We keep hearing from people with small country kitchens who want one narrow piece for laying the table and pouring drinks. So I'd like a free-standing kitchen dresser in the Provençal style: cupboard with two doors below, a place where stemmed glasses hang, a drawer, a pull-out serving board, a worktop, and open shelves above. Painted body, wood showing where it's used, shaped edges, and it should look like an old country piece open or shut. About 150 a year. We're a normal furniture shop with saws, planers, presses, CNC routing, turning, bending, veneering and a spray room, and we buy in timber, boards, metalwork, glass, stone and fittings.

It stands against a wall in a space 820 mm wide, 500 deep and 2,150 high. Two people carry it up a stair, so 50 kg in all and nothing longer than 1.2 m in one lump. Worktop between 900 and 1,200 mm up. Loads: 100 N on each open shelf with no more than 1 mm of sag, 300 N on the worktop, 100 N at the front edge of the pulled-out board, 50 N in the drawer, 200 N on each floor inside, 40 N of glasses. Room for a dozen glasses with feet up to 80 mm across.

Board and drawer should come out at least 180 mm. The drawer mustn't fall out, but must lift out for cleaning without tools. Nothing should need more than 35 N to open, drawer loaded, and that should last. Doors open at least 150°. It mustn't tip when someone puts 250 N on a corner of the open drawer, and the hutch must take a 100 N push backwards at its very top. Families need to tie it to the wall, good for a 500 N pull. Kitchens go from steamy to bone dry, so nothing may split or jam.

# The design

**Two lumps for the stair**

A dresser of useful height can't be one lump of 1.2 m. I split it under the worktop: a base 1,026 mm high, and a hutch that travels with the worktop, 894 mm high. Splitting above the worktop would leave the hutch to be lined up on a finished surface at the customer's house.

From the floor up, the base holds the cupboard doors (143 to 602), the glass niche (638 to 857), the drawer, the board and the worktop, whose face lies at 1,056. The body is 650 wide and 380 deep. The worktop overhangs it by 40 at the front and sides, which also shelters the knobs.

**Wood that moves**

I reckon on 0.7% of movement across the grain over a year. A solid side 380 deep would move 2.7 mm against the rails fixed to it, and split or jam the drawer. Plywood sides would stay still, but every scalloped edge and shaped foot would show plies. So the base is posts and rails with floating panels: four 40 mm posts, 20 mm rails, and raised side panels with 2 mm of room in the groove at each long edge.

The wood is mahogany, which routes cleanly. Oak, about a quarter denser, would add some 9 kg and break the 50 kg limit. Plywood goes where a wide part must keep its size: floors, back panels, drawer bottom and serving board. A solid board 506 wide, with its grain front to back, would move 3.5 mm in a slot with 0.5 mm of play a side.

The worktop is solid, 419 deep, and moves 2.9 mm. Its rear screws fix it; the others slide in slots. The hutch's sides swell with it, as their grain also runs across that direction.

**Carrying the insides**

A floating panel can't carry a floor. Behind each side panel, four inner rails run from post to post. Their grooves hold two floors, a drawer runner and a board bearer. The 18 mm floors span 570 mm: 200 N spread over one gives under 1 MPa.

**Drawer and its worst corner**

Steel runners on the drawer's sides would slide better, but they would show in an open country drawer. I use wood: runners below, and the board's bearers above to keep the tail down. Polyethylene slide tape, 0.3 thick, faces the runners, the drawer rail and the undersides of the bearers, as worn wax alone would make the loaded drawer too stiff. The drawer is 360 long and comes out 220.

With 250 N on a front corner, the end of the rail below takes about 650 N (250 × 356 / 136, as the tail's corners are chamfered by 4). That rail is only 20 high, so I make it 40 deep and house it 4 mm into the posts behind its tenons. Tenon and housed end together seat on some 223 mm², or 2.9 MPa.

A wooden button on the drawer's back meets a stop behind the rail above. A quarter turn by hand lays it flat, and the drawer comes out.

**Serving board**

The board is 360 long, comes out 230 and keeps 130 inside. With 100 N at its front edge, the tail lifts with 100 × 230 / 130 = 177 N against two kickers, and the slot's lower lip takes 277 N. The lip is 18 high and 20 deep, but 17.5 high at its ends, where the slot's corners are drilled out. If all of that sat at its middle, the stress at the ends would be 277 × 507 / 8 / 1,020 = 17 MPa, which mahogany takes, as it breaks at some 75.

Two stops under the board meet the back of the head rail at full stroke. Their screws lie above the rack's slots, so with the drawer out a screwdriver reaches them from below.

**Hanging the glasses**

A slotted solid slab 569 wide would move 4 mm in an opening with 1 mm to spare. I build the rack from five rails running front to back under two cross battens, whose length hardly changes. Four slots, 24 wide, open above into chambers 90 wide for the feet. Each is 354 long and takes four 80 mm feet, so 16 glasses. The rack lies on two cleats, and one screw through the back keeps it there.

**Doors**

Concealed hinges rarely reach 150° on inset doors. I use loose-pin butt hinges, 40 × 30, with the knuckle standing in front of the door, so that it swings until it meets the post's corner at about 187°. Gaps are 2 mm. A 3 kg magnetic catch sits 214 mm from the pin and the knob 263: 29 × 214 / 263 = 24 N to open.

**Hutch**

Two scrolled sides carry two 20 mm shelves, 178 and 108 deep, over a span of 580. With 100 N at mid-span and a stiffness of 9 GPa they sag 0.38 and 0.63 mm. The panelled back sits in rebates and stiffens the whole.

A 100 N push at the top, 864 above the worktop, pulls on the front screw of each side with 100 × 864 / (2 × 210) = 206 N. These are 5 × 80 screws, up through worktop and foot block into the side. Two straps across the joint tie the backs of hutch and base together. A spacer, 100 long and 34 thick, is glued to each between its screws and keeps the dresser off the wall, for the doors' sake.

**Making it, 150 a year**

Batches this small suit routing from programs, with no special tooling. Posts, rails, stiles, aprons, crest and hutch sides are planed, then routed; inside corners keep a cutter's radius. The posts' mortises have flat ends, so that the tenons' edges set the rails' heights. Raised panels, worktop, crest and hutch sides start as edge-glued boards. Runners, cleats, stops, straps and spacers are sawn from planed strip, and their screw holes drilled in jigs. The board's small knob is turned. Sliding faces are masked from paint and waxed, except those that get slide tape, which wouldn't stick to wax.

Bought in: hinges, catches, porcelain knobs, screws, pins, washers, nuts, slide tape, and webbing anti-tip straps rated at 500 N, one on each rear post at 920 mm.

**Order of assembly**

1. Build each side frame round its panel, with inner rails, runner and bearer.
2. Join the back, with kickers and head rail, to the left side, slide in the floors, add the other front rails and close with the right side.
3. Build the hutch and screw the worktop under it.
4. Stand it on the base and screw the worktop down from inside, then fit the straps, each with its spacer.
5. Put in the board and its stops, then the slide tape, the drawer and the rack. With drawer and board out, the worktop's screws can still be reached later through the rack's outer slots.
6. Hang the doors.

**Check against the brief**

- Space: met, at 730 wide, 470 deep over the spacers behind the straps and 1,920 high.
- Lumps up to 1.2 m: met, 1,026 at most. Worktop height: met, 1,056.
- Mass: about 44 kg by estimate, to be weighed.
- Shelves: met, 0.63 mm of sag at worst when first loaded, against the 1 allowed. Crockery that stays for years lies spread out: 0.63 × 5 / 8 = 0.39 mm, or 0.8 if creep doubles it. Worktop: met; 300 N at mid-span gives 0.7 MPa even without the kickers' help. Floors: met.
- Drawer's 50 N: met; its 6 mm bottom spans 274 mm the short way and sags about 0.2 mm. Glasses' 40 N: met, under 1 MPa in the battens.
- Board with 100 N: strong enough, but to be tested. The lip may bend by 1 to 2 mm, and the drawer's front is only 1.5 below it. As drawn the two can touch, so before release the front must be cut lower or the lip made stiffer.
- Pull-out of 180: met, 230 and 220. Drawer held in, and removable by hand: met.
- Opening at 35 N: doors met. The loaded drawer, fully out, presses on its slides with about 130 N; on wax alone I estimate 29 N of pull when fresh and 46 N once it wears, which would miss. On the slide tape, at an estimated friction of 0.2, it takes 130 × 0.2 = 26 N: met by estimate. A wear test must still show that the friction stays under 35 / 130 = 0.27. The drawer's sides are cut 0.3 lower for the tape below them, and the tape above leaves 1.2 of their 1.5 mm of play, more than the 0.7% of 78.2 = 0.55 mm by which they can swell.
- Board at 35 N: met, at an estimated 11 N fully out on worn wax. Its one knob sits in the middle, so that a single hand pulls straight. With two knobs, a pull on one of them, 163 off centre with 130 guided, would lock the board at a friction of 130 / 326 = 0.40, so near the end of its stroke worn wax would already take it over 35 N.
- Doors to 150°: met, 187° where the sides are free. Neighbours that fill the space's full depth of 500 would stop them at about 140° if the straps touched the wall. So the spacers, 34 thick, hold the dresser forward, 470 deep in all and with a gap of 50 between its back and the wall; the doors then reach 90° + arctan(126 / 67.5) = 152° if it stands centred. If it stands 9 mm nearer one neighbour, the door on that side gets only 90° + arctan(117 / 67.5) = 150°. Any nearer is a miss: with the worktop touching that neighbour, 45 off centre, the door stops at 90° + arctan(81 / 67.5) = 140°. So the fitting instructions must have it centred to within 9 mm, or the spacers must be thicker.
- A dozen glasses with 80 mm feet: met, 16. Only 181 mm lies between lip and niche floor, so tall wine glasses don't fit. The buyer has yet to say whether they must; if so, the niche has to be higher.
- Tipping: 250 N × 227 mm = 57 Nm against about 80 Nm from the dresser's own weight; met by estimate. With the board loaded as well nothing is left, so the wall straps should always be fitted.
- Push at the top: met by estimate, 206 N against some 2 kN of screw hold, with the dresser against its wall.
- Wall tie of 500 N: met up to the wall; each strap is rated for it, and its screw in the post holds an estimated 1 kN even sideways. The owner must add a wall fixing that holds as much as the strap.
- Splitting or jamming: the clearances cover 0.7% of movement; to be tested through a winter.

Two things hold up the release: the slide tape's wear test, as the brief wants a drawer that stays easy to open, and the change that keeps the board's lip off the drawer's front.

design.py (build123d, millimetres) builds the pieces and their assembly, and ends with product, the parts list, where each made piece names the folder of its shop programs. Its other words: bodies: what moves as one, the first standing still; joins: how the copies of a body hold; joints: a tree, each at 0 in the pose drawn; holds_by: the pair that keeps a setting, or hand, or load; stops: copies that meet at the end of a range; order: each copy with the way it comes from, and how far; show: about six seconds of the product at work; carries: the load of its use; yearly: how many are made in a year; spec: the ratings, loads, sizes and flows of such a product. Part 1 of 2:

FILE: design.py
"""Provencal kitchen dresser: a post-and-panel base with serving board, drawer, stemware rack and cupboard, under an open hutch."""
from math import atan2, degrees, radians, tan

from build123d import *

# A pair of sizes is a span (from, to). Heights count from the floor, depths from the front of the base.
HEIGHT, WIDTH, DEPTH, POST = 1920, 650, 380, 40
SPAN, SIDE_SPAN = WIDTH - 2 * POST, DEPTH - 2 * POST  # between the posts
FRAME, PLY, THIN_PLY = 20, 18, 6  # thicknesses of stock
GAP, PLAY, EASE, FIT = 2, 1.5, 1, 0.2  # round a door; round a slide; beside a piece that is only set in; in a glued joint
# Edges are drawn sharp; they are eased by sanding before the finish
# Every face on which drawer or board slides (rails, posts, runners, bearers, guides, kickers, their own edges) stays bare, and is waxed where it gets no slide tape

# Joints
TONGUE, TENON_L, MORTISE_D, GROOVE_D = 6, 20, 22, 10
GROOVE, CHEEK = TONGUE + FIT, (FRAME - TONGUE) / 2
FLOAT, PIN_IN = 2, 4  # a raised panel has room to swell in its grooves, and is pinned at the middle of each end
ROUTED_R = 3  # inside corners, and the reliefs at a tenon's root
CORNER_RELIEF, SHOULDER = 5.2, 5  # the cutter runs out of a mortise's corners; beside the tenons of niche rail and inner rails
PILOT_4, CLEAR_4, SINK_4 = 2.8, 4.5, 8  # holes for wood screws of 4
PILOT_3, PILOT_5, CLEAR_5, SINK_5 = 2, 3.5, 5.5, 10  # for those of 3 and 5

# Base
WORKTOP, OVERHANG = (1026, 1056), 40
TOP_BACK = DEPTH - EASE  # the worktop swells without pressing on the straps
THUMB_W, THUMB_LIP, THUMB_R = 28, 6, 40  # the worktop's thumbnail edge
APRON, NICHE_RAIL, DRAWER_RAIL, HEAD_RAIL = (66, 141), (604, 638), (857, 877), (957, WORKTOP[0])
RAIL_HOUSING = 4  # the drawer rail is as deep as the posts, and is housed in them behind its tenons
SIDE_RAIL = (970, WORKTOP[0])
MUNTIN_W = 62
FOOT = [(13, 0), (20, 27, 24), (16, 52, 14), (POST / 2, APRON[0])]  # half width, height, radius
# The aprons' lower edges, from the middle: along, above the rail's lower corner, radius
APRON_EDGE = [(52, -26, 180), (105, 6, 4), (124, -10, 6), (143, 4, 4), (180, -20, 38), (258, 17, 42), (SPAN / 2, 0)]
SIDE_APRON_EDGE = [(30, 12, 45), (58, 32, 4), (72, 22, 6), (118, 44, 36), (SIDE_SPAN / 2, 0)]
LINE_UP, LINE_R, LINE_D = 15, 2.5, 1.5  # the line carved above these edges
BEVEL_H, FIELD_STEP, SIDE_BEVEL, DOOR_BEVEL, LAND = 4.5, 2, 30, 24, 5  # raised panels; the land lies between frame and bevel
INNER_RAIL_H = 60  # grooved rails inside the side panels carry floors, runners and bearers
FLOORS = (APRON[1], NICHE_RAIL[1])  # upper faces
BACK_BOTTOM, BACK_TOP = (73, FLOORS[0] - PLY), (930, WORKTOP[0])
RUNNER_W, BEARER_W = 25, 45
KICKER_W, KICKER_TENON_T, KICKER_TENON_L = 40, 12, 10
TOP_SCREWS_Y, TOP_SLOT = (80, 185, 290), 8  # the rear screws hold the worktop, the others slide
TOP_RELIEF_W, TOP_RELIEF_D = 10, 21  # over those slots
TOP_SINK = SINK_4 + 2 * EASE  # their heads lie clear of the board
STOP_LAP, DOOR_STOP_L = 10, 220  # the doors meet their stop only near the meeting stiles, far from the hinges
DOOR_STOP, DOOR_STOP_W, STOP_CHAMFER = (NICHE_RAIL[0] - STOP_LAP, FLOORS[1] - PLY), 25, 3
TETHER_Z = 920  # an anti-tip strap is screwed to each rear post, between its mortises

# Stemware rack
RACK_Y, RACK_W = (6, DEPTH - FRAME), SPAN - EASE
GLASS_SLOTS, GLASS_PITCH, STEM_SLOT, FOOT_SLOT = 4, 133, 24, 90
CLEAT, CLEAT_W = (787, 807), 25
CLEAT_Y, CLEAT_SCREW_END = (RACK_Y[0], DEPTH - 14), 14
LIP_T, LIP_R, COVE_R = 12, 8, 10
FLARE_L, FLARE_W = 15, 10  # the slots' mouths lead a stem in
RACK_RAIL = (CLEAT[1], CLEAT[1] + LIP_T + COVE_R)
BATTEN, BATTEN_W = (RACK_RAIL[1], DRAWER_RAIL[0] - EASE), 60
RACK_SCREW_END = 20

# Serving board
BOARD, BOARD_W = (HEAD_RAIL[0] + PLY, HEAD_RAIL[0] + 2 * PLY), 506
BOARD_L, LIPPING_W, BOARD_STROKE = DEPTH - FRAME, 30, 230
BOARD_PLAY = 0.5  # a side; the slot's ends and the guides make one straight way
SLOT_W, SLOT_H = BOARD_W + 2 * BOARD_PLAY, PLY + PLAY
SLOT_DRILL, SLOT_DRILL_IN = 3, 1  # the slot's corners are drilled out, so that they clear the board's square edges
STRIP_W, STRIP_T = 40, 16  # stock of the stops of board and drawer, and of the hutch's straps
BOARD_STOP_X, BOARD_STOP_L, BOARD_STOP_PITCH = GLASS_PITCH, 180, GLASS_PITCH  # a screw over each slot of the rack
BOARD_KNOB_D, BOARD_KNOB_H = 20, 20  # one knob in the middle, so that a single hand pulls straight
SPIGOT_D, SPIGOT_L = 8, 12

# Drawer
TAPE_L, TAPE_W, TAPE_T = SIDE_SPAN - 2 * EASE, 19, 0.3  # slide tape, on drawer rail and runners and under the bearers
DRAWER, DRAWER_W = (DRAWER_RAIL[1] + TAPE_T, HEAD_RAIL[0] - PLAY), SPAN - 2 * PLAY
VEE_L, VEE_H, VEE_D, VEE_ANGLE = 504, 40, 4, 120  # the groove round the front's field
DRAWER_L, DRAWER_SIDE_T, HOUSING_D, DRAWER_LIP = DEPTH - FRAME, 12, 6, 8
DRAWER_BACK_H, BOTTOM_UP, TAIL_CHAMFER = 65, 6, 4
BACK_SCREWS_UP, BOTTOM_SCREW_X = (27, 57), 130  # through the sides, and through the bottom, into the back
DRAWER_IN = DRAWER_W - 2 * DRAWER_SIDE_T
DRAWER_STROKE = 220  # over a third of the drawer stays in the case
BUTTON_L, BUTTON_W, BUTTON_T, BUTTON_Z = 78, 20, 14, 933  # inside the back; a quarter turn lets the drawer out
DRAWER_STOP_L, DRAWER_STOP_PITCH = 76, 24  # behind the head rail, between the board's stops
DRAWER_BACK_Y = FRAME + STRIP_W + DRAWER_STROKE + BUTTON_T

# Doors
DOOR, DOOR_W, STILE_W = (APRON[1] + GAP, NICHE_RAIL[0] - GAP), (SPAN - 3 * GAP) / 2, 40
DOOR_IN = DOOR_W - 2 * STILE_W
EDGE_BEVEL = 1  # the meeting edges lean back, so that both doors open at once
# The right door's arch and field, from the meeting stile: along from the middle, below the door's top, radius
ARCH = [(-DOOR_IN / 2, -50), (-66, -42, 90), (9, -72, 70), (43, -54, 4), (64, -77, 45), (DOOR_IN / 2, -81)]
FIELD_X = DOOR_IN / 2 - LAND - DOOR_BEVEL
FIELD_TOP = [(-FIELD_X, -77), (-52, -77, 40), (2, -98, 70), (42, -91, 25), (FIELD_X, -106)]
ARCH_GROOVE = (-34, -53)  # its floor at the two shoulders
HINGE_UP, CATCH_X = 165, 70  # from the door's middle; from the dresser's
KNOB_D, KNOB_H, ROSETTE_D, ROSETTE_T = 30, 24, 12, 1
NUT_SEAT_D, NUT_SEAT = 14, 8  # behind each knob

# Hutch
HUTCH_W, HUTCH_TOP, HUTCH_HOUSING = 620, 1800, 8
HUTCH_IN = HUTCH_W - 2 * FRAME
SHELF_L = HUTCH_IN + 2 * HUTCH_HOUSING
HUTCH_BACK_W = SHELF_L - FIT
BLOCK, BLOCK_Y, BLOCK_W, BLOCK_R = (WORKTOP[1], 1076), (120, DEPTH), 48, 8
BLOCK_SCREWS_Y = (215, 285)
HUTCH_SCREWS_Y = (170, 330)  # up through worktop and foot blocks into the sides
HUTCH_RAIL, CREST, HUTCH_STILE_W = (WORKTOP[1], 1120), (1637, HEIGHT), 45
SHELVES = [(182, 1402), (252, 1666)]  # front edge, underside
SHELF_R, REED_PITCH, REED_W, REED_D = 4, 7, 1.2, 1
# The side's front edge: depth, height, radius
SCROLL = [(138, BLOCK[1]), (138, 1124, 45), (190, 1156, 6), (192, 1180, 14), (228, 1194, 6), (232, 1216, 12), (290, 1246, 55),
          (290, 1312, 45), (218, 1338, 4), (236, 1356, 5), (172, 1378, 38), (172, 1444, 38), (236, 1457, 5), (226, 1470, 4),
          (300, 1545, 130), (300, 1628, 5), (242, 1646, 30), (242, 1704, 30), (304, 1723, 5), (296, 1738, 4), (322, HUTCH_TOP, 35),
          (DEPTH, HUTCH_TOP)]
# The crest's upper edge, from the middle: along, height, radius
CREST_EDGE = [(44, HEIGHT, 62), (80, 1835, 3), (123, 1835, 6), (165, 1808, 200), (238, 1780, 20), (280, HUTCH_TOP, 50), (HUTCH_BACK_W / 2, HUTCH_TOP)]
STRAP, STRAP_X, STRAP_SCREWS_Z = (925, 1255), 272, (955, 1000, 1150, 1225)
SPACER, SPACER_T = (1025, 1125), 34  # between the straps' screws; holds the dresser forward, so that its doors clear deep neighbours

# Bought fittings, to their data sheets
HINGE_L = 40  # length of the leaves along the pin
HINGE_W = 30  # width, open flat
HINGE_T = 1.2  # leaf thickness
HINGE_K = 5  # knuckle diameter
HINGE_PIN = 2.5  # pin diameter
HINGE_N = 3  # knuckles
HINGE_HOLE = 3.2  # screw hole
HINGE_SINK = 5.8  # countersink diameter
HINGE_HX = 9.5  # holes from the pin's axis
HINGE_HY = [-13, 13]  # holes along the pin, from the middle
HINGE_TIP_D = 5  # tip diameter
HINGE_TIP_H = 1.5  # tip height
HINGE_TIP_R = 0.4  # tip's rounding
HINGE_X, HINGE_RECESS, HINGE_OUT = (SPAN - GAP) / 2, (HINGE_K - GAP) / 2, HINGE_K / 2  # the painted knuckles stand clear of the front, so that the pins lift out
DOOR_SWING = 180 + 2 * degrees(atan2(HINGE_OUT, POST + GAP / 2))  # until the door meets the post's corner
CATCH_L = 32  # housing length
CATCH_W = 13  # depth of the catch, poles included
CATCH_H = 13  # housing height
CATCH_BLOCK = 15  # length of the housing's middle
CATCH_EAR = 3  # thickness of the ears
CATCH_HX = 24  # screw slots, apart
CATCH_SLOT = 3.5  # slot width
CATCH_SLOT_L = 6  # slot length, along the door's travel
CATCH_PROUD = 0.8  # how far the poles stand out of the housing
CATCH_POLE = 9  # height over both poles
CATCH_SL = 30  # strike plate length
CATCH_SW = 12  # strike plate width
CATCH_ST = 1.2  # strike plate thickness
CATCH_SX = 21  # strike plate's screw holes, apart
CATCH_SHOLE = 3.4  # strike plate's screw hole
CATCH_SCREW_Y, CATCH_FLOAT = (CATCH_W + CATCH_PROUD) / 2, 0.6  # the magnet floats in its housing
PIN_D = 1.6  # wire diameter
PIN_L = 15  # length under the head
PIN_HEAD = 3.2  # head diameter
PIN_DOME = 1.2  # head height
PIN_POINT = 2.56  # length of the point
PIN_PILOT, WASHER_D, WASHER_T = 1.3, 9, 0.8
WAVE_T, WAVE_FITTED = 0.5, 0.6  # the wave washer: flat, and pressed from its free 0.9
TETHER_L, TETHER_W, TETHER_T, TETHER_EYES = 300, 25, 2, 270

BASED = (Align.CENTER, Align.MIN)
STANDING = (Align.CENTER, Align.CENTER, Align.MIN)
HANGING = (Align.CENTER, Align.CENTER, Align.MAX)
SIDES = (-1, 1)


def size(span):
    return span[1] - span[0]


def mid(span):
    return (span[0] + span[1]) / 2


def inset(span, by=GROOVE_D):
    return span[0] + by, span[1] - by


INNER_RAILS = [(top - INNER_RAIL_H / 2, top + INNER_RAIL_H / 2) for top in (*FLOORS, DRAWER_RAIL[1], BOARD[0])]
KICKER = (BOARD[1] + PLAY, WORKTOP[0])
KICKER_X = 1.5 * GLASS_PITCH  # the worktop's screws are reached through the rack's outer slots
HINGES_Z = [mid(DOOR) + s * HINGE_UP for s in SIDES]
BATTENS_Y = inset(RACK_Y, BATTEN_W / 2)
RACK_SCREWS_X = [-RACK_W / 2 + RACK_SCREW_END, *[k * GLASS_PITCH for k in (-1, 0, 1)], RACK_W / 2 - RACK_SCREW_END]
END_RAIL_W = (RACK_W - (GLASS_SLOTS - 1) * GLASS_PITCH - STEM_SLOT) / 2
DRAWER_STOP_Z = (HEAD_RAIL[0] + BOARD[0]) / 2
BOARD_STOP_Y = FRAME + BOARD_STROKE + STRIP_W / 2
DOOR_X = (GAP + DOOR_W) / 2
DOOR_PINS = (STILE_W - PIN_IN - size(DOOR), mid(ARCH_GROOVE) - GROOVE_D - FLOAT)  # from the door's top
HUTCH_SIDE_X = (HUTCH_W - FRAME) / 2
HUTCH_STILE_X = (HUTCH_BACK_W - HUTCH_STILE_W) / 2
HUTCH_PANEL = (HUTCH_RAIL[1], CREST[0])
HUTCH_PANEL_X = (MUNTIN_W / 2, HUTCH_BACK_W / 2 - HUTCH_STILE_W)
BACK_PANEL, BACK_PANEL_X = (BACK_BOTTOM[1], BACK_TOP[0]), (MUNTIN_W / 2, SPAN / 2)
SIDE_PANEL = (APRON[1], SIDE_RAIL[0])


# Shapes that several pieces share. A flat piece lies on XY, its show face toward +Z.

def mirrored(half):
    """The corners of a symmetric edge, from those of its right half."""
    return [(-x, *rest) for x, *rest in reversed(half)] + half


def scroll(corners):
    """A line through corners (x, y) or (x, y, radius)."""
    with BuildLine() as line:
        FilletPolyline([c[:2] for c in corners], radius=[c[2] if c[2:] else 0 for c in corners[1:-1]])
    return line.wire()


def outline(corners):
    with BuildSketch() as shape:
        with BuildLine():
            add(scroll(corners))
            Line(corners[-1], corners[0])
        make_face()
    return shape.sketch


def round_slots(across, spans):
    """Round-ended slots along Y, each straight over its span."""
    with BuildSketch() as slots:
        for span in spans:
            with Locations((across, mid(span))):
                SlotCenterToCenter(size(span), GROOVE, rotation=90)
    return slots.sketch


def mortises(across, spans):
    """Slots along Y whose flat ends bear on the tenons' edges, and so set the rails' heights."""
    with BuildSketch() as slots:
        for span in spans:
            with Locations((across, mid(span))):
                Rectangle(GROOVE, size(span) + FIT)
                with GridLocations(0, size(span) + FIT - CORNER_RELIEF, 1, 2):
                    SlotCenterToCenter(GROOVE, CORNER_RELIEF)  # under the rail's shoulder
    return slots.sketch


def strip(length, width, thickness):
    with BuildPart() as piece:
        Box(length, width, thickness, align=STANDING)
    return piece.part


def screwed_strip(length, width, thickness, screws):
    """A strip with countersunk holes along its middle."""
    with BuildPart() as piece:
        Box(length, width, thickness, align=STANDING)
        with Locations(*[(x, 0, thickness) for x in screws]):
            CounterSinkHole(CLEAR_4 / 2, SINK_4 / 2, counter_sink_angle=90)
    return piece.part


def rail(length, height, tenon=None, face=None, grooves=()):
    """A frame member on y = 0 with a tenon at each end, and a panel groove in the edges at the given heights."""
    tenon = tenon or inset((0, height))
    with BuildPart() as member:
        with BuildSketch():
            add(face) if face else Rectangle(length, height, align=BASED)
        extrude(amount=FRAME / 2, both=True)
        with BuildSketch():
            with Locations((0, mid(tenon))):
                with GridLocations(length + TENON_L, 0, 2, 1):
                    Rectangle(TENON_L, size(tenon))
                with GridLocations(length + 2 * ROUTED_R, size(tenon), 2, 2):
                    Circle(ROUTED_R, mode=Mode.SUBTRACT)
        extrude(amount=TONGUE / 2, both=True)
        for y in grooves:
            with Locations((0, y)):
                Box(length, 2 * GROOVE_D, GROOVE, mode=Mode.SUBTRACT)
    return member.part


def muntin(length, width, grooves):
    """An upright of a back frame, with stub tenons that fill the rails' grooves."""
    with BuildPart() as member:
        Box(length, width, FRAME)
        Box(length + 2 * (GROOVE_D - FIT), width, TONGUE)
        with Locations(*[(0, s * width / 2) for s in grooves]):
            Box(2 * length, 2 * GROOVE_D, GROOVE, mode=Mode.SUBTRACT)
    return member.part


def raised_panel(edge, foot, bevel):
    """A tongue-thick panel, bevelled from the foot line up to a step round its field."""
    with BuildPart() as panel:
        extrude(edge, amount=TONGUE / 2, dir=(0, 0, 1), both=True)
        with BuildSketch(Plane.XY.offset(TONGUE / 2)):
            add(foot)
        extrude(amount=BEVEL_H, taper=degrees(atan2(bevel, BEVEL_H)))
        extrude(faces().sort_by(Axis.Z)[-1], amount=FIELD_STEP)
    return panel.part


def pinned(piece, *pins):
    """The piece with pilot holes for panel pins, from its back to the front of the tongue."""
    with BuildPart() as drilled:
        add(piece)
        with Locations(*[(*pin, TONGUE / 2) for pin in pins]):
            Cylinder(PIN_PILOT / 2, FRAME, align=HANGING, mode=Mode.SUBTRACT)
    return drilled.part


def flat_panel(across, up):
    return strip(size(up) + 2 * (GROOVE_D - FIT), size(across) + 2 * (GROOVE_D - FLOAT), THIN_PLY)


# Base frame

def post():
    """A corner post: its +Y face takes the side frame, its +X face looks into the case."""
    with BuildPart() as leg:
        profile = outline(mirrored(FOOT + [(POST / 2, WORKTOP[0])])[::-1])
        extrude(Plane.XZ * profile, amount=POST / 2, both=True)
        extrude(Plane.YZ * profile, amount=POST / 2, both=True, mode=Mode.INTERSECT)
        side = Plane.XZ.offset(-POST / 2)
        outer, inner = (FRAME - POST) / 2, (POST - FRAME) / 2
        extrude(side * round_slots(outer, [inset(SIDE_PANEL, -GROOVE_D)]), amount=GROOVE_D, mode=Mode.SUBTRACT)
        extrude(side * mortises(outer, [inset(APRON), inset(SIDE_RAIL)]), amount=MORTISE_D, mode=Mode.SUBTRACT)
        extrude(side * mortises(inner, [inset(span, SHOULDER) for span in INNER_RAILS]), amount=MORTISE_D, mode=Mode.SUBTRACT)
    return leg.part


POST_INSIDE = Plane(origin=(POST / 2, -POST / 2, 0), x_dir=(0, 1, 0), z_dir=(1, 0, 0))  # x from the post's outer face, y up


def make_left_front_post():
    tenons = [inset(APRON), inset(NICHE_RAIL, SHOULDER), DRAWER_RAIL, inset(HEAD_RAIL)]
    with BuildPart() as leg:
        add(post())
        extrude(POST_INSIDE * mortises(FRAME / 2, tenons), amount=-MORTISE_D, mode=Mode.SUBTRACT)
        with Locations(POST_INSIDE * Pos(POST, mid(DRAWER_RAIL))):
            Box(2 * POST - FRAME, size(DRAWER_RAIL) + FIT, 2 * RAIL_HOUSING, mode=Mode.SUBTRACT)
        for z in HINGES_Z:
            with Locations(POST_INSIDE * Pos(0, z)):
                add(hinge_seat(), mode=Mode.SUBTRACT)
        with Locations(POST_INSIDE * Pos(CLEAT_Y[0] + CLEAT_SCREW_END, mid(CLEAT))):
            Hole(PILOT_4 / 2, 22)
    return leg.part


def make_right_front_post():
    return mirror(make_left_front_post(), Plane.YZ)


def make_right_rear_post():
    with BuildPart() as leg:
        add(post())
        extrude(POST_INSIDE * round_slots(FRAME / 2, [inset(BACK_PANEL, -GROOVE_D)]), amount=-GROOVE_D, mode=Mode.SUBTRACT)
        extrude(POST_INSIDE * mortises(FRAME / 2, [inset(BACK_BOTTOM), inset(BACK_TOP)]), amount=-MORTISE_D, mode=Mode.SUBTRACT)
        with Locations(POST_INSIDE * Pos(DEPTH - CLEAT_Y[1] + CLEAT_SCREW_END, mid(CLEAT))):
            Hole(PILOT_4 / 2, 22)
        with Locations(Plane.XZ * Pos(0, TETHER_Z, POST / 2)):
            Hole(PILOT_5 / 2, 34)
    return leg.part


def make_left_rear_post():
    return mirror(make_right_rear_post(), Plane.YZ)


def hinge_seat():
    """The recess and pilot holes for a leaf, below z = 0; the wood's face lies along Y."""
    with BuildPart() as seat:
        with BuildSketch():
            RectangleRounded(HINGE_W - 2 * HINGE_OUT + 2 * ROUTED_R, HINGE_L + FIT, ROUTED_R)
        extrude(amount=-HINGE_RECESS)
        with Locations(*[(HINGE_HX - HINGE_OUT, y) for y in HINGE_HY]):
            Cylinder(PILOT_3 / 2, 17, align=HANGING)
    return seat.part


def kicker_mortises(bottom):
    """For a rail whose lower edge lies at that height."""
    with BuildSketch() as slots:
        with Locations(*[(s * KICKER_X, mid(KICKER) - bottom) for s in SIDES]):
            SlotCenterToCenter(KICKER_W, KICKER_TENON_T + FIT)
    return Plane.XY.offset(-FRAME / 2) * slots.sketch

def make_head_rail():
    with BuildPart() as member:
        add(rail(SPAN, size(HEAD_RAIL)))
        with BuildSketch():
            with Locations((0, BOARD[0] - HEAD_RAIL[0] + SLOT_H / 2)):
                Rectangle(SLOT_W, SLOT_H)
                with GridLocations(SLOT_W - 2 * SLOT_DRILL_IN, SLOT_H - 2 * SLOT_DRILL_IN, 2, 2):
                    Circle(SLOT_DRILL / 2)
        extrude(amount=FRAME / 2, both=True, mode=Mode.SUBTRACT)
        extrude(kicker_mortises(HEAD_RAIL[0]), amount=KICKER_TENON_L + 1, mode=Mode.SUBTRACT)
        with Locations(*[Pos(s * DRAWER_STOP_PITCH / 2, DRAWER_STOP_Z - HEAD_RAIL[0], -FRAME / 2) * Rot(180, 0, 0) for s in SIDES]):
            Hole(PILOT_4 / 2, 16)
    return member.part


def make_drawer_rail():  # it reaches back to the runners
    height = size(DRAWER_RAIL)
    with BuildPart() as member:
        Box(SPAN, height, FRAME)
        Box(SPAN + 2 * TENON_L, height, TONGUE)
        Box(SPAN + 2 * (RAIL_HOUSING - FIT), height, POST - FRAME / 2, align=HANGING)
    return member.part


def make_niche_rail():
    return rail(SPAN, size(NICHE_RAIL), tenon=inset((0, size(NICHE_RAIL)), SHOULDER))


def carved_line(edge):
    """The path of the gouge's centre over an apron; it runs out past both shoulders."""
    run_out = 1.3 * Vector(edge[-1]) - 0.3 * Vector(edge[-2][:2])
    return Pos(0, LINE_UP, FRAME / 2 + LINE_R - LINE_D) * scroll(mirrored(edge[:-1] + [(run_out.X, run_out.Y)]))

def apron(edge, grooves=()):
    half, height = edge[-1][0], size(APRON)
    with BuildPart() as member:
        add(rail(2 * half, height, face=outline(mirrored(edge) + [(half, height), (-half, height)]), grooves=grooves))
        path = carved_line(edge)
        with BuildSketch(Plane(path @ 0, z_dir=path % 0)):
            Circle(LINE_R)
        sweep(path=path, mode=Mode.SUBTRACT)
    return member.part


def make_front_apron():
    return apron(APRON_EDGE)


def make_side_apron():
    return pinned(apron(SIDE_APRON_EDGE, grooves=[size(APRON)]), (0, size(APRON) - PIN_IN))


def make_side_rail():
    return pinned(rail(SIDE_SPAN, size(SIDE_RAIL), grooves=[0]), (0, PIN_IN))


def make_side_panel():  # routed from edge-glued boards
    with BuildSketch() as edge:
        with Locations((-FLOAT / 2, 0)):  # it stands in the lower groove
            Rectangle(size(SIDE_PANEL) + 2 * GROOVE_D - FLOAT, SIDE_SPAN + 2 * (GROOVE_D - FLOAT))
    with BuildSketch() as foot:
        Rectangle(size(SIDE_PANEL) - 2 * LAND, SIDE_SPAN - 2 * LAND)
    return pinned(raised_panel(edge.sketch, foot.sketch, SIDE_BEVEL), *[(s * (size(SIDE_PANEL) / 2 + PIN_IN), 0) for s in SIDES])


def make_inner_rail():
    with BuildPart() as member:
        add(rail(SIDE_SPAN, INNER_RAIL_H, tenon=inset((0, INNER_RAIL_H), SHOULDER)))
        with Locations((0, (INNER_RAIL_H - PLY) / 2, -FRAME / 2)):
            Box(SIDE_SPAN, PLY + FIT, 2 * CHEEK, mode=Mode.SUBTRACT)
    return member.part


def make_back_top_rail():
    with BuildPart() as member:
        add(rail(SPAN, size(BACK_TOP), grooves=[0]))
        extrude(kicker_mortises(BACK_TOP[0]), amount=KICKER_TENON_L + 1, mode=Mode.SUBTRACT)
        with Locations(*[(s * STRAP_X, z - BACK_TOP[0], FRAME / 2) for s in SIDES for z in STRAP_SCREWS_Z[:2]]):
            Hole(PILOT_4 / 2, 15)
    return member.part


def make_back_bottom_rail():
    return rail(SPAN, size(BACK_BOTTOM), grooves=[size(BACK_BOTTOM)])


def make_back_muntin():  # +X is up, +Z the back
    with BuildPart() as member:
        add(muntin(size(BACK_PANEL), MUNTIN_W, SIDES))
        with Locations(*[(top - PLY / 2 - mid(BACK_PANEL), 0, -FRAME / 2) for top in FLOORS]):
            Box(PLY + FIT, MUNTIN_W, 2 * CHEEK, mode=Mode.SUBTRACT)  # housings for the floors
        with Locations((mid(BATTEN) - mid(BACK_PANEL), 0, FRAME / 2)):
            CounterSinkHole(CLEAR_4 / 2, SINK_4 / 2, counter_sink_angle=90)  # one screw keeps the rack on its cleats
    return member.part


def make_back_panel():
    return flat_panel(BACK_PANEL_X, BACK_PANEL)


def make_floor():
    """Notched round the posts; y is the depth in the case."""
    edge, notch, back = SPAN / 2 + CHEEK - FIT, SPAN / 2 - EASE, DEPTH - FRAME + CHEEK - FIT
    front, rear = POST + EASE, DEPTH - POST - EASE
    corners = [(notch, back), (notch, rear, ROUTED_R), (edge, rear), (edge, front), (notch, front, ROUTED_R), (notch, FRAME)]
    with BuildPart() as floor:
        extrude(outline(mirrored(corners)), amount=PLY, dir=(0, 0, 1))
    return floor.part


def make_drawer_runner():
    return strip(SIDE_SPAN - FIT, RUNNER_W + CHEEK, PLY)


def make_board_bearer():  # also keeps the open drawer from dropping
    return strip(SIDE_SPAN - FIT, BEARER_W + CHEEK, PLY)


def make_board_guide():  # from the head rail to the back
    return strip(DEPTH - 2 * FRAME - FIT, (SPAN - SLOT_W) / 2, PLY)


def make_kicker():  # holds the board's tail down and takes the worktop's screws; +X is the back, +Z its underside
    length, top = DEPTH - 2 * FRAME, size(KICKER) / 2
    with BuildPart() as kicker:
        Box(length, KICKER_W, size(KICKER))
        Box(length + 2 * KICKER_TENON_L, KICKER_W, KICKER_TENON_T)
        with Locations((TOP_SCREWS_Y[-1] - DEPTH / 2, 0, top)):
            CounterSinkHole(CLEAR_4 / 2, TOP_SINK / 2, counter_sink_angle=90)
        slots = [(y - DEPTH / 2, 0) for y in TOP_SCREWS_Y[:-1]]
        with BuildSketch():
            with Locations(*slots):
                SlotCenterToCenter(TOP_SLOT, CLEAR_4)
        extrude(amount=top, both=True, mode=Mode.SUBTRACT)
        with BuildSketch(Plane.XY.offset(-top)):
            with Locations(*slots):
                SlotCenterToCenter(TOP_SLOT, TOP_RELIEF_W)
        extrude(amount=TOP_RELIEF_D, mode=Mode.SUBTRACT)
        with BuildSketch(Plane.XY.offset(top)):
            with Locations(*slots):
                SlotCenterToCenter(TOP_SLOT, TOP_SINK)
        extrude(amount=-(TOP_SINK - CLEAR_4) / 2, taper=45, mode=Mode.SUBTRACT)
    return kicker.part


def make_door_stop():  # carries the niche floor's front edge and the catches; +Z is its underside
    with BuildPart() as stop:
        Box(DOOR_STOP_L, DOOR_STOP_W, size(DOOR_STOP), align=STANDING)
        chamfer(edges().group_by(Axis.Z)[-1].sort_by(Axis.Y)[-1], STOP_CHAMFER)  # clears the strike plates
        with Locations(*[(s * CATCH_X, DOOR_STOP_W / 2 - CATCH_ST - CATCH_SCREW_Y, size(DOOR_STOP)) for s in SIDES]):
            with GridLocations(CATCH_HX, 0, 2, 1):
                Hole(PILOT_3 / 2, 15)
    return stop.part


def thumbnail():
    """The arc of the worktop's edge: in from the edge, up from the underside."""
    return RadiusArc((0, THUMB_LIP), (THUMB_W, size(WORKTOP)), THUMB_R, mode=Mode.PRIVATE)


def make_worktop():  # routed from edge-glued boards; its origin lies under the middle of its back edge
    half, depth = WIDTH / 2 + OVERHANG, TOP_BACK + OVERHANG
    arc = thumbnail()
    with BuildSketch() as waste:
        with BuildLine():
            add(arc)
            Polyline(arc @ 1, (0, size(WORKTOP)), arc @ 0)
        make_face()
    with BuildPart() as top:
        Box(2 * half, depth, size(WORKTOP), align=(Align.CENTER, Align.MAX, Align.MIN))
        for edge in (Pos(-half, 0) * Rot(90, 0, 0), Pos(half, 0) * Rot(90, 180, 0), Pos(0, -depth) * Rot(90, 90, 0)):
            extrude(edge * waste.sketch, amount=2 * half, both=True, mode=Mode.SUBTRACT)
        with Locations(*[(s * KICKER_X, y - TOP_BACK) for s in SIDES for y in TOP_SCREWS_Y]):
            Hole(PILOT_4 / 2, 21)
        with Locations(*[Pos(s * HUTCH_SIDE_X, y - TOP_BACK) * Rot(180, 0, 0) for s in SIDES for y in HUTCH_SCREWS_Y]):
            CounterSinkHole(CLEAR_5 / 2, SINK_5 / 2, counter_sink_angle=90)
    return top.part


# Stemware rack

def make_rack_cleat():
    screws = inset((-size(CLEAT_Y) / 2, size(CLEAT_Y) / 2), CLEAT_SCREW_END)
    return screwed_strip(size(CLEAT_Y), size(CLEAT), CLEAT_W, screws)


def rack_rail(width, lips, screw_y):
    """A rail along X, with a rounded lip for the glasses' feet on the given sides."""
    reach, end = (FOOT_SLOT - STEM_SLOT) / 2, size(RACK_Y) / 2
    with BuildPart() as member:
        with BuildSketch(Plane.YZ):
            Rectangle(width, size(RACK_RAIL), align=BASED)
            with Locations(*[(s * width / 2, size(RACK_RAIL)) for s in lips]):
                SlotOverall(2 * reach, 2 * COVE_R, mode=Mode.SUBTRACT)
            fillet([v for v in vertices() if abs(v.Y - LIP_T) < FIT and abs(v.X) > width / 2 - FIT], LIP_R)
        extrude(amount=end, both=True)
        with BuildSketch():
            for x, y in ((e, s) for e in SIDES for s in lips):
                Polygon((x * end, y * width / 2), (x * (end - FLARE_L), y * width / 2), (x * end, y * (width / 2 - FLARE_W)))
        extrude(amount=LIP_T, mode=Mode.SUBTRACT)
        with Locations(*[Pos(y - mid(RACK_Y), screw_y) * Rot(180, 0, 0) for y in BATTENS_Y]):
            CounterSinkHole(CLEAR_4 / 2, SINK_4 / 2, counter_sink_angle=90)
    return member.part


def make_rack_rail():
    return rack_rail(GLASS_PITCH - STEM_SLOT, SIDES, 0)


def make_rack_end_rail():
    return rack_rail(END_RAIL_W, [1], RACK_SCREW_END - END_RAIL_W / 2)


def make_rack_batten():  # +Z is its underside, hollowed over each slot
    with BuildPart() as batten:
        with BuildSketch(Plane.XZ):
            Rectangle(RACK_W, size(BATTEN), align=BASED)
            with Locations((0, size(BATTEN))):
                with GridLocations(GLASS_PITCH, 0, GLASS_SLOTS, 1):
                    SlotOverall(FOOT_SLOT, 2 * COVE_R, mode=Mode.SUBTRACT)
        extrude(amount=BATTEN_W / 2, both=True)
        with Locations(*[(x, 0, size(BATTEN)) for x in RACK_SCREWS_X]):
            Hole(PILOT_4 / 2, 24)
        with Locations(Plane.XZ * Pos(0, size(BATTEN) / 2, BATTEN_W / 2)):
            Hole(PILOT_4 / 2, 21)  # in its rear edge
    return batten.part


# Serving board

def make_serving_board():  # +Z is its underside, and it runs back along -Y from the lipping
    with BuildPart() as board:
        Box(BOARD_W, BOARD_L - LIPPING_W, PLY, align=(Align.CENTER, Align.MAX, Align.CENTER))
        Box(BOARD_W, 2 * (GROOVE_D - FIT), TONGUE)
        with Locations(*[(s * BOARD_STOP_X, LIPPING_W - BOARD_STOP_Y, PLY / 2) for s in SIDES]):
            with GridLocations(BOARD_STOP_PITCH, 0, 2, 1):
                Hole(PILOT_4 / 2, 14.5)
    return board.part


def make_board_lipping():
    with BuildPart() as lipping:
        Box(BOARD_W, LIPPING_W, PLY, align=(Align.CENTER, Align.MIN, Align.CENTER))
        with Locations((0, LIPPING_W)):
            Box(BOARD_W, 2 * GROOVE_D, GROOVE, mode=Mode.SUBTRACT)
        with Locations(Plane.XZ):
            Hole(SPIGOT_D / 2, SPIGOT_L + 1)
    return lipping.part


def make_board_stop():
    return screwed_strip(BOARD_STOP_L, STRIP_W, STRIP_T, [s * BOARD_STOP_PITCH / 2 for s in SIDES])


def knob_profile(d, h):
    """Foot, neck and rounded head, from the seat to the flat of the face: radius, height."""
    return scroll([(0.3 * d, 0), (0.3 * d, 0.1 * h), (0.16 * d, 0.3 * h, 0.14 * d), (0.5 * d, 0.5 * h, 0.17 * d), (0.5 * d, h, 0.25 * d), (0.2 * d, h)])


def knob(d, h):
    profile = knob_profile(d, h)
    with BuildPart() as turned:
        with BuildSketch(Plane.XZ):
            with BuildLine():
                add(profile)
                Polyline(profile @ 1, (0, h), (0, 0), profile @ 0)
            make_face()
        revolve(axis=Axis.Z)
    return turned.part


def make_board_knob():
    with BuildPart() as turned:
        add(knob(BOARD_KNOB_D, BOARD_KNOB_H))
        Cylinder((SPIGOT_D - FIT / 2) / 2, SPIGOT_L, align=HANGING)
    return turned.part


# Drawer

def make_drawer_front():
    height, vee_w = size(DRAWER) - PLAY, VEE_D * tan(radians(VEE_ANGLE / 2))
    with BuildPart() as front:
        Box(DRAWER_W, height, FRAME, align=HANGING)
        with Locations((0, 0, -FRAME)):  # a lock joint at each end
            with GridLocations(DRAWER_W, 0, 2, 1):
                Box(2 * (DRAWER_SIDE_T - HOUSING_D + FIT), height, FRAME - DRAWER_LIP, align=STANDING, mode=Mode.SUBTRACT)
                with Locations((0, 0, TONGUE)):
                    Box(2 * DRAWER_SIDE_T, height, FRAME - DRAWER_LIP - TONGUE, align=STANDING, mode=Mode.SUBTRACT)
        with Locations((0, BOTTOM_UP + THIN_PLY / 2 - PLAY - height / 2, -FRAME)):
            Box(DRAWER_W, GROOVE, 2 * HOUSING_D, mode=Mode.SUBTRACT)
        for length, apart, turn in ((VEE_L, VEE_H, 90), (VEE_H, VEE_L, 0)):
            with BuildSketch(Plane.XZ.rotated((0, 0, turn))):
                with GridLocations(apart, 0, 2, 1):
                    Polygon((-vee_w, 0), (0, -VEE_D), (vee_w, 0))
            extrude(amount=length / 2, both=True, mode=Mode.SUBTRACT)
        with GridLocations(VEE_L, VEE_H, 2, 2):
            Cone(0, vee_w, VEE_D, align=HANGING, mode=Mode.SUBTRACT)
        with Locations(Plane.YX.offset(FRAME)):
            CounterBoreHole(CLEAR_4 / 2, NUT_SEAT_D / 2, NUT_SEAT)
    return front.part


def make_left_drawer_side():  # x is the depth in the case, +Z the inside
    with BuildPart() as side:
        with Locations((DRAWER_LIP + FIT, 0)):
            Box(DRAWER_L - DRAWER_LIP - FIT, size(DRAWER), DRAWER_SIDE_T, align=(Align.MIN, Align.MIN, Align.MAX))
        chamfer(edges().filter_by(Axis.Z).group_by(Axis.X)[-1], TAIL_CHAMFER)
        for x, width in ((FRAME - TONGUE / 2, GROOVE), (DRAWER_BACK_Y + FRAME / 2, FRAME + FIT)):
            with Locations((x, size(DRAWER) / 2)):
                Box(width, size(DRAWER), 2 * HOUSING_D, mode=Mode.SUBTRACT)
        with Locations((DRAWER_L / 2, BOTTOM_UP + THIN_PLY / 2)):
            Box(DRAWER_L, GROOVE, 2 * HOUSING_D, mode=Mode.SUBTRACT)
        with Locations(*[Pos(DRAWER_BACK_Y + FRAME / 2, y, -DRAWER_SIDE_T) * Rot(180, 0, 0) for y in BACK_SCREWS_UP]):
            CounterSinkHole(CLEAR_4 / 2, SINK_4 / 2, counter_sink_angle=90)
    return side.part


def make_right_drawer_side():
    return mirror(make_left_drawer_side(), Plane.YZ)


def make_drawer_back():  # +Z is its lower edge
    with BuildPart() as back:
        Box(DRAWER_IN + 2 * HOUSING_D, FRAME, DRAWER_BACK_H, align=HANGING)
        with Locations(*[Pos(s * (DRAWER_IN / 2 + HOUSING_D), 0, BOTTOM_UP + THIN_PLY - up) * Rot(0, s * 90, 0) for s in SIDES for up in BACK_SCREWS_UP]):
            Hole(PILOT_4 / 2, 25)
        with GridLocations(2 * BOTTOM_SCREW_X, 0, 2, 1):
            Hole(PILOT_4 / 2, 25)
        with Locations(Pos(0, FRAME / 2, DRAWER[0] + BOTTOM_UP + THIN_PLY - BUTTON_Z) * Rot(-90, 0, 0)):
            Hole(CLEAR_4 / 2)
    return back.part


def make_drawer_bottom():  # y is the depth in the case
    span = (FRAME - HOUSING_D + FIT, DRAWER_BACK_Y + FRAME + GROOVE_D)
    with BuildPart() as bottom:
        with Locations((0, mid(span))):
            Box(DRAWER_IN + 2 * (HOUSING_D - FIT), size(span), THIN_PLY, align=STANDING)
        with Locations(*[Pos(s * BOTTOM_SCREW_X, DRAWER_BACK_Y + FRAME / 2) * Rot(180, 0, 0) for s in SIDES]):
            CounterSinkHole(CLEAR_4 / 2, SINK_4 / 2, counter_sink_angle=90)
    return bottom.part


def make_drawer_stop():  # the turn button presses it against the head rail
    return screwed_strip(DRAWER_STOP_L, STRIP_T, STRIP_W, [s * DRAWER_STOP_PITCH / 2 for s in SIDES])


def make_turn_button():  # balanced on its screw; a wave washer presses it to the drawer's back
    with BuildPart() as button:
        Box(BUTTON_L, BUTTON_W, BUTTON_T, align=STANDING)
        Hole(CLEAR_4 / 2)
    return button.part


# Doors

def stile():
    """Along Y about its middle, with its mortised edge toward +X."""
    ends = inset((-size(DOOR) / 2, size(DOOR) / 2))
    tenons = [(ends[0], ends[0] + STILE_W - 2 * GROOVE_D), (ends[1] - STILE_W + 2 * GROOVE_D, ends[1])]
    edge = Plane(origin=(STILE_W / 2, 0, 0), x_dir=(0, 0, -1), z_dir=(1, 0, 0))
    with BuildPart() as member:
        Box(STILE_W, size(DOOR), FRAME)
        extrude(edge * round_slots(0, [ends]), amount=-GROOVE_D, mode=Mode.SUBTRACT)
        extrude(edge * round_slots(0, tenons), amount=-MORTISE_D, mode=Mode.SUBTRACT)  # the rails are cramped flush with its ends
    return member.part


def make_hinge_stile():
    with BuildPart() as member:
        add(stile())
        with Locations(*[Plane((-STILE_W / 2, s * HINGE_UP, FRAME / 2), x_dir=(0, 0, -1), z_dir=(-1, 0, 0)) for s in SIDES]):
            add(hinge_seat(), mode=Mode.SUBTRACT)
    return member.part


def make_meeting_stile():
    with BuildPart() as member:
        add(stile())
        with BuildSketch(Plane.XZ):
            Polygon((-STILE_W / 2, FRAME / 2), (-STILE_W / 2, -FRAME / 2), (EDGE_BEVEL - STILE_W / 2, -FRAME / 2))
        extrude(amount=size(DOOR) / 2, both=True, mode=Mode.SUBTRACT)
        with Locations(Plane.YX.offset(FRAME / 2)):
            CounterBoreHole(CLEAR_4 / 2, NUT_SEAT_D / 2, NUT_SEAT)
    return member.part


def make_door_bottom_rail():
    return pinned(rail(DOOR_IN, STILE_W, grooves=[STILE_W]), (0, STILE_W - PIN_IN))

def make_right_door_top_rail():  # its upper edge lies on y = 0
    half = DOOR_IN / 2
    with BuildPart() as member:
        add(rail(DOOR_IN, STILE_W, tenon=inset((-STILE_W, 0)), face=outline(ARCH + [(half, 0), (-half, 0)])))
        with BuildSketch():
            Polygon((-half, -3 * STILE_W), (half, -3 * STILE_W), (half, ARCH_GROOVE[1]), (-half, ARCH_GROOVE[0]))
        extrude(amount=GROOVE / 2, both=True, mode=Mode.SUBTRACT)
        with Locations((CATCH_X - DOOR_X, DOOR_STOP[0] - CATCH_H / 2 - DOOR[1], -FRAME / 2)):
            with GridLocations(CATCH_SX, 0, 2, 1):
                Hole(PILOT_3 / 2, 15.5)
    return pinned(member.part, (0, DOOR_PINS[1]))


def make_left_door_top_rail():
    return mirror(make_right_door_top_rail(), Plane.YZ)


def make_right_door_panel():  # routed from edge-glued boards; y counts from the door's top
    half, bottom = DOOR_IN / 2 + GROOVE_D - FLOAT, STILE_W - size(DOOR)
    edge = outline([(-half, bottom - GROOVE_D), (half, bottom - GROOVE_D), (half, ARCH_GROOVE[1] - FLOAT), (-half, ARCH_GROOVE[0] - FLOAT)])
    field = outline(FIELD_TOP + [(s * FIELD_X, bottom + LAND + DOOR_BEVEL) for s in (1, -1)])
    return pinned(raised_panel(edge, offset(field, DOOR_BEVEL, kind=Kind.INTERSECTION), DOOR_BEVEL), *[(0, y) for y in DOOR_PINS])


def make_left_door_panel():
    return mirror(make_right_door_panel(), Plane.YZ)

# Hutch

def make_left_hutch_side():  # routed from edge-glued boards; +Z is the inside; its origin is the rear lower corner
    corner = Pos(-DEPTH, -BLOCK[1])
    with BuildPart() as side:
        extrude(corner * outline(SCROLL + [(DEPTH, BLOCK[1])]), amount=FRAME / 2, both=True)
        with BuildSketch(Plane.XY.offset(FRAME / 2)):
            Rectangle(2 * FRAME, 2 * HEIGHT)  # the rebate for the back
            for front, under in SHELVES:
                with Locations(corner * Pos(DEPTH, under + FRAME / 2)):
                    RectangleRounded(2 * (DEPTH - front + FIT), FRAME + FIT, SHELF_R)
        extrude(amount=-HUTCH_HOUSING, mode=Mode.SUBTRACT)
        for screws, pilot, depth in ((BLOCK_SCREWS_Y, PILOT_4, 26), (HUTCH_SCREWS_Y, PILOT_5, 31)):
            with Locations(*[Plane.XZ * Pos(y - DEPTH, 0) for y in screws]):
                Hole(pilot / 2, depth)
    return side.part


def make_right_hutch_side():
    return mirror(make_left_hutch_side(), Plane.YZ)


def make_foot_block():  # +X is the back
    with BuildPart() as block:
        Box(size(BLOCK_Y), BLOCK_W, size(BLOCK), align=STANDING)
        fillet(faces().sort_by(Axis.Z)[-1].edges().sort_by(Axis.X)[:3], BLOCK_R)
        with Locations(*[Pos(y - mid(BLOCK_Y), 0) * Rot(180, 0, 0) for y in BLOCK_SCREWS_Y]):
            CounterSinkHole(CLEAR_4 / 2, SINK_4 / 2, counter_sink_angle=90)
        with Locations(*[(y - mid(BLOCK_Y), 0) for y in HUTCH_SCREWS_Y]):
            Hole((CLEAR_5 + EASE) / 2)  # wide, for worktop and sides swell together along the block
    return block.part


def shelf(front):
    """Its reeded front edge lies on y = 0."""
    with BuildPart() as board:
        with BuildSketch(Plane.YZ):
            Rectangle(DEPTH - FRAME - front, FRAME, align=(Align.MIN, Align.CENTER))
            fillet(vertices().group_by(Axis.X)[0], SHELF_R)
            with GridLocations(0, REED_PITCH, 1, 2):
                Rectangle(2 * REED_D, REED_W, mode=Mode.SUBTRACT)
        extrude(amount=SHELF_L / 2, both=True)
    return board.part


def make_lower_shelf():
    return shelf(SHELVES[0][0])


def make_upper_shelf():
    return shelf(SHELVES[1][0])


def make_crest():  # routed from edge-glued boards
    half = HUTCH_BACK_W / 2
    with BuildPart() as crest:
        extrude(Pos(0, -CREST[0]) * outline(mirrored(CREST_EDGE) + [(half, CREST[0]), (-half, CREST[0])]), amount=FRAME / 2, both=True)
        Box(HUTCH_BACK_W, 2 * GROOVE_D, GROOVE, mode=Mode.SUBTRACT)
    return crest.part


def make_hutch_rail():
    with BuildPart() as member:
        with BuildSketch():
            Rectangle(HUTCH_BACK_W, size(HUTCH_RAIL), align=BASED)
            with GridLocations(2 * HUTCH_SIDE_X, 0, 2, 1):  # notched over the foot blocks
                RectangleRounded(BLOCK_W + 2 * FIT, 2 * (size(BLOCK) + FIT), BLOCK_R, mode=Mode.SUBTRACT)
        extrude(amount=FRAME / 2, both=True)
        with Locations((0, size(HUTCH_RAIL))):
            Box(HUTCH_BACK_W, 2 * GROOVE_D, GROOVE, mode=Mode.SUBTRACT)
    return member.part


def make_left_hutch_stile():  # +X is up, +Z the back
    with BuildPart() as member:
        add(muntin(size(HUTCH_PANEL), HUTCH_STILE_W, [1]))
        with Locations(*[(z - mid(HUTCH_PANEL), HUTCH_STILE_X - STRAP_X, FRAME / 2) for z in STRAP_SCREWS_Z[2:]]):
            Hole(PILOT_4 / 2, 15)
    return member.part


def make_right_hutch_stile():
    return mirror(make_left_hutch_stile(), Plane.XZ)


def make_hutch_muntin():
    return muntin(size(HUTCH_PANEL), MUNTIN_W, SIDES)


def make_hutch_panel():
    return flat_panel(HUTCH_PANEL_X, HUTCH_PANEL)


def make_strap():  # ties the hutch's back to the base's
    return screwed_strip(size(STRAP), STRIP_W, STRIP_T, [z - mid(STRAP) for z in STRAP_SCREWS_Z])


def make_wall_spacer():  # glued to a strap
    return strip(size(SPACER), STRIP_W, SPACER_T)


# Bought parts

def make_wood_screw(d, length):
    with BuildPart() as screw:
        with BuildSketch(Plane.XZ):
            Polygon((0, 0), (0, -length), (0.04 * d, -length), (d / 2, 1.2 * d - length), (d / 2, -d / 2), (d, 0))
        revolve(axis=Axis.Z)
    return screw.part


def make_pan_screw(d, length, head_d, head_h, point=0):
    with BuildPart() as screw:
        Cylinder(head_d / 2, head_h, align=STANDING)
        fillet(edges().sort_by(Axis.Z)[-1], head_h / 2)
        Cylinder(d / 2, length, align=HANGING)
        if point:
            chamfer(edges().sort_by(Axis.Z)[0], point, 0.4 * d, reference=faces().filter_by(GeomType.CYLINDER).sort_by(Axis.Z)[0])
        with Locations((0, 0, head_h)):
            for turn in (0, 90):
                Box(d, d / 5, head_h, rotation=(0, 0, turn), mode=Mode.SUBTRACT)
    return screw.part


def make_lock_nut():
    with BuildPart() as nut:
        with BuildSketch():
            RegularPolygon(3.5, 6, major_radius=False)
            Circle(2, mode=Mode.SUBTRACT)
        extrude(amount=3.2)
        Cylinder(3.3, 5, align=STANDING)  # the collar with its nylon ring
        Hole(2)
    return nut.part


def make_washer(d, thickness):
    with BuildPart() as washer:
        Cylinder(d / 2, thickness, align=STANDING)
        Hole(2.15)
    return washer.part


def make_knob():
    with BuildPart() as porcelain:
        add(knob(KNOB_D, KNOB_H))
        Hole(CLEAR_4 / 2)
    return porcelain.part


def hinge_leaf(side, knuckles):
    pitch = HINGE_L / HINGE_N
    with BuildPart() as leaf:
        with Locations((side * (HINGE_W + HINGE_K + 0.4) / 4, 0, HINGE_T / 2)):
            Box((HINGE_W - HINGE_K - 0.4) / 2, HINGE_L, HINGE_T)
        for k in knuckles:
            low = -HINGE_L / 2 + k * pitch + 0.1 * (k > 0)  # play between the knuckles
            high = -HINGE_L / 2 + (k + 1) * pitch - 0.1 * (k < HINGE_N - 1)
            with Locations((side * (HINGE_K + 0.4) / 4, (low + high) / 2, HINGE_T / 2)):
                Box(HINGE_K / 2 + 0.2, high - low, HINGE_T)
            with Locations(Location((0, (low + high) / 2, HINGE_K / 2), (90, 0, 0))):
                Cylinder(HINGE_K / 2, high - low)
        with Locations(Location((0, 0, HINGE_K / 2), (90, 0, 0))):
            Cylinder(HINGE_PIN / 2 + 0.05, HINGE_L, mode=Mode.SUBTRACT)
        with Locations(*[(side * HINGE_HX, y, HINGE_T) for y in HINGE_HY]):
            CounterSinkHole(HINGE_HOLE / 2, HINGE_SINK / 2, counter_sink_angle=90)
    return leaf.part


def make_hinge_outer_leaf():
    with BuildPart() as tip:
        Cylinder(HINGE_TIP_D / 2, HINGE_TIP_H)
        fillet(tip.edges().filter_by(GeomType.CIRCLE), HINGE_TIP_R)
    with BuildPart() as leaf:
        add(hinge_leaf(-1, range(0, HINGE_N, 2)))
        with Locations(Location((0, -(HINGE_L + HINGE_TIP_H) / 2, HINGE_K / 2), (90, 0, 0))):
            add(tip.part)
        with Locations(Location((0, -HINGE_L / 2 + 1.5, HINGE_K / 2), (90, 0, 0))):
            Cylinder(HINGE_PIN / 2 + 0.05, 4)  # the lower tip's plug, pressed in
    return leaf.part


def make_hinge_middle_leaf():
    return hinge_leaf(1, range(1, HINGE_N, 2))


def make_hinge_pin():
    with BuildPart() as pin:
        with Locations(Location((0, (HINGE_L + HINGE_TIP_H) / 2, HINGE_K / 2), (90, 0, 0))):
            Cylinder(HINGE_TIP_D / 2, HINGE_TIP_H)
        fillet(pin.edges().filter_by(GeomType.CIRCLE), HINGE_TIP_R)
        with Locations(Location((0, 2.2, HINGE_K / 2), (90, 0, 0))):
            Cylinder(HINGE_PIN / 2, HINGE_L - 3.4)
    return pin.part


def make_catch_housing():
    middle = (CATCH_W + CATCH_PROUD) / 2
    with BuildPart() as housing:
        with Locations((0, middle, 0)):
            Box(CATCH_L, CATCH_W - CATCH_PROUD, CATCH_EAR, align=(Align.CENTER, Align.CENTER, Align.MIN))
            fillet(edges().filter_by(Axis.Z), 3)
            Box(CATCH_BLOCK, CATCH_W - CATCH_PROUD, CATCH_H, align=(Align.CENTER, Align.CENTER, Align.MIN))
        fillet(edges().filter_by(Axis.Y).group_by(Axis.Z)[-1], 1)
        with BuildSketch():
            with Locations((-CATCH_HX / 2, middle), (CATCH_HX / 2, middle)):
                SlotOverall(CATCH_SLOT_L, CATCH_SLOT, rotation=90)
        extrude(amount=CATCH_EAR, mode=Mode.SUBTRACT)
        with Locations((0, 0, CATCH_H / 2)):  # the magnet's pocket, with play so that the poles can settle on the strike
            Box(CATCH_BLOCK - 3.6, CATCH_W - 1.4, CATCH_POLE + 0.4, align=(Align.CENTER, Align.MIN, Align.CENTER), mode=Mode.SUBTRACT)
    return housing.part


def make_catch_magnet():
    with BuildPart() as magnet:
        with Locations((0, 0, CATCH_H / 2)):
            Box(CATCH_BLOCK - 4, CATCH_W - 2.2, CATCH_POLE, align=(Align.CENTER, Align.MIN, Align.CENTER))
            Box(CATCH_BLOCK - 4, 2, CATCH_POLE - 3, align=(Align.CENTER, Align.MIN, Align.CENTER), mode=Mode.SUBTRACT)  # the magnet lies back between its poles
    return magnet.part


def make_catch_strike():
    with BuildPart() as strike:
        with Locations((0, -CATCH_ST / 2, CATCH_H / 2)):
            Box(CATCH_SL, CATCH_ST, CATCH_SW)
        fillet(edges().filter_by(Axis.Y), 2)
        with Locations(*[Location((x, 0, CATCH_H / 2), (-90, 0, 0)) for x in (-CATCH_SX / 2, CATCH_SX / 2)]):
            CounterSinkHole(CATCH_SHOLE / 2, CATCH_SHOLE / 2 + 1, depth=CATCH_ST, counter_sink_angle=90)
    return strike.part


def make_anti_tip_strap():  # the owner screws its free eye to the wall, and draws it tight from the side. The buckle is left out
    with BuildPart() as tether:
        Box(TETHER_L, TETHER_W, TETHER_T, align=STANDING)
        with GridLocations(TETHER_EYES, 0, 2, 1):
            Hole(CLEAR_5 / 2)
    return tether.part


def make_slide_tape():
    return strip(TAPE_L, TAPE_W, TAPE_T)


def make_panel_pin():
    ball = (PIN_HEAD**2 / 4 + PIN_DOME**2) / (2 * PIN_DOME)  # radius of the domed head
    with BuildPart() as nail:
        with BuildSketch(Plane.XY.offset(-PIN_L)):
            Rectangle(0.1 * PIN_D, 0.1 * PIN_D)
        with BuildSketch(Plane.XY.offset(PIN_POINT - PIN_L)):
            Rectangle(1.01 * PIN_D, 1.01 * PIN_D)
        loft()  # four flats, pinched from the round wire
        with Locations((0, 0, -PIN_L)):
            Cylinder(PIN_D / 2, PIN_POINT, align=(Align.CENTER, Align.CENTER, Align.MIN), mode=Mode.INTERSECT)
        Cylinder(PIN_D / 2, PIN_L - PIN_POINT, align=(Align.CENTER, Align.CENTER, Align.MAX))
        with BuildSketch(Plane.XZ):
            with BuildLine():
                Polyline((0, PIN_DOME), (0, 0), (PIN_HEAD / 2, 0))
                RadiusArc((PIN_HEAD / 2, 0), (0, PIN_DOME), -ball)
            make_face()
        revolve(axis=Axis.Z)
    return nail.part


X, Y, Z = Vector(1, 0, 0), Vector(0, 1, 0), Vector(0, 0, 1)
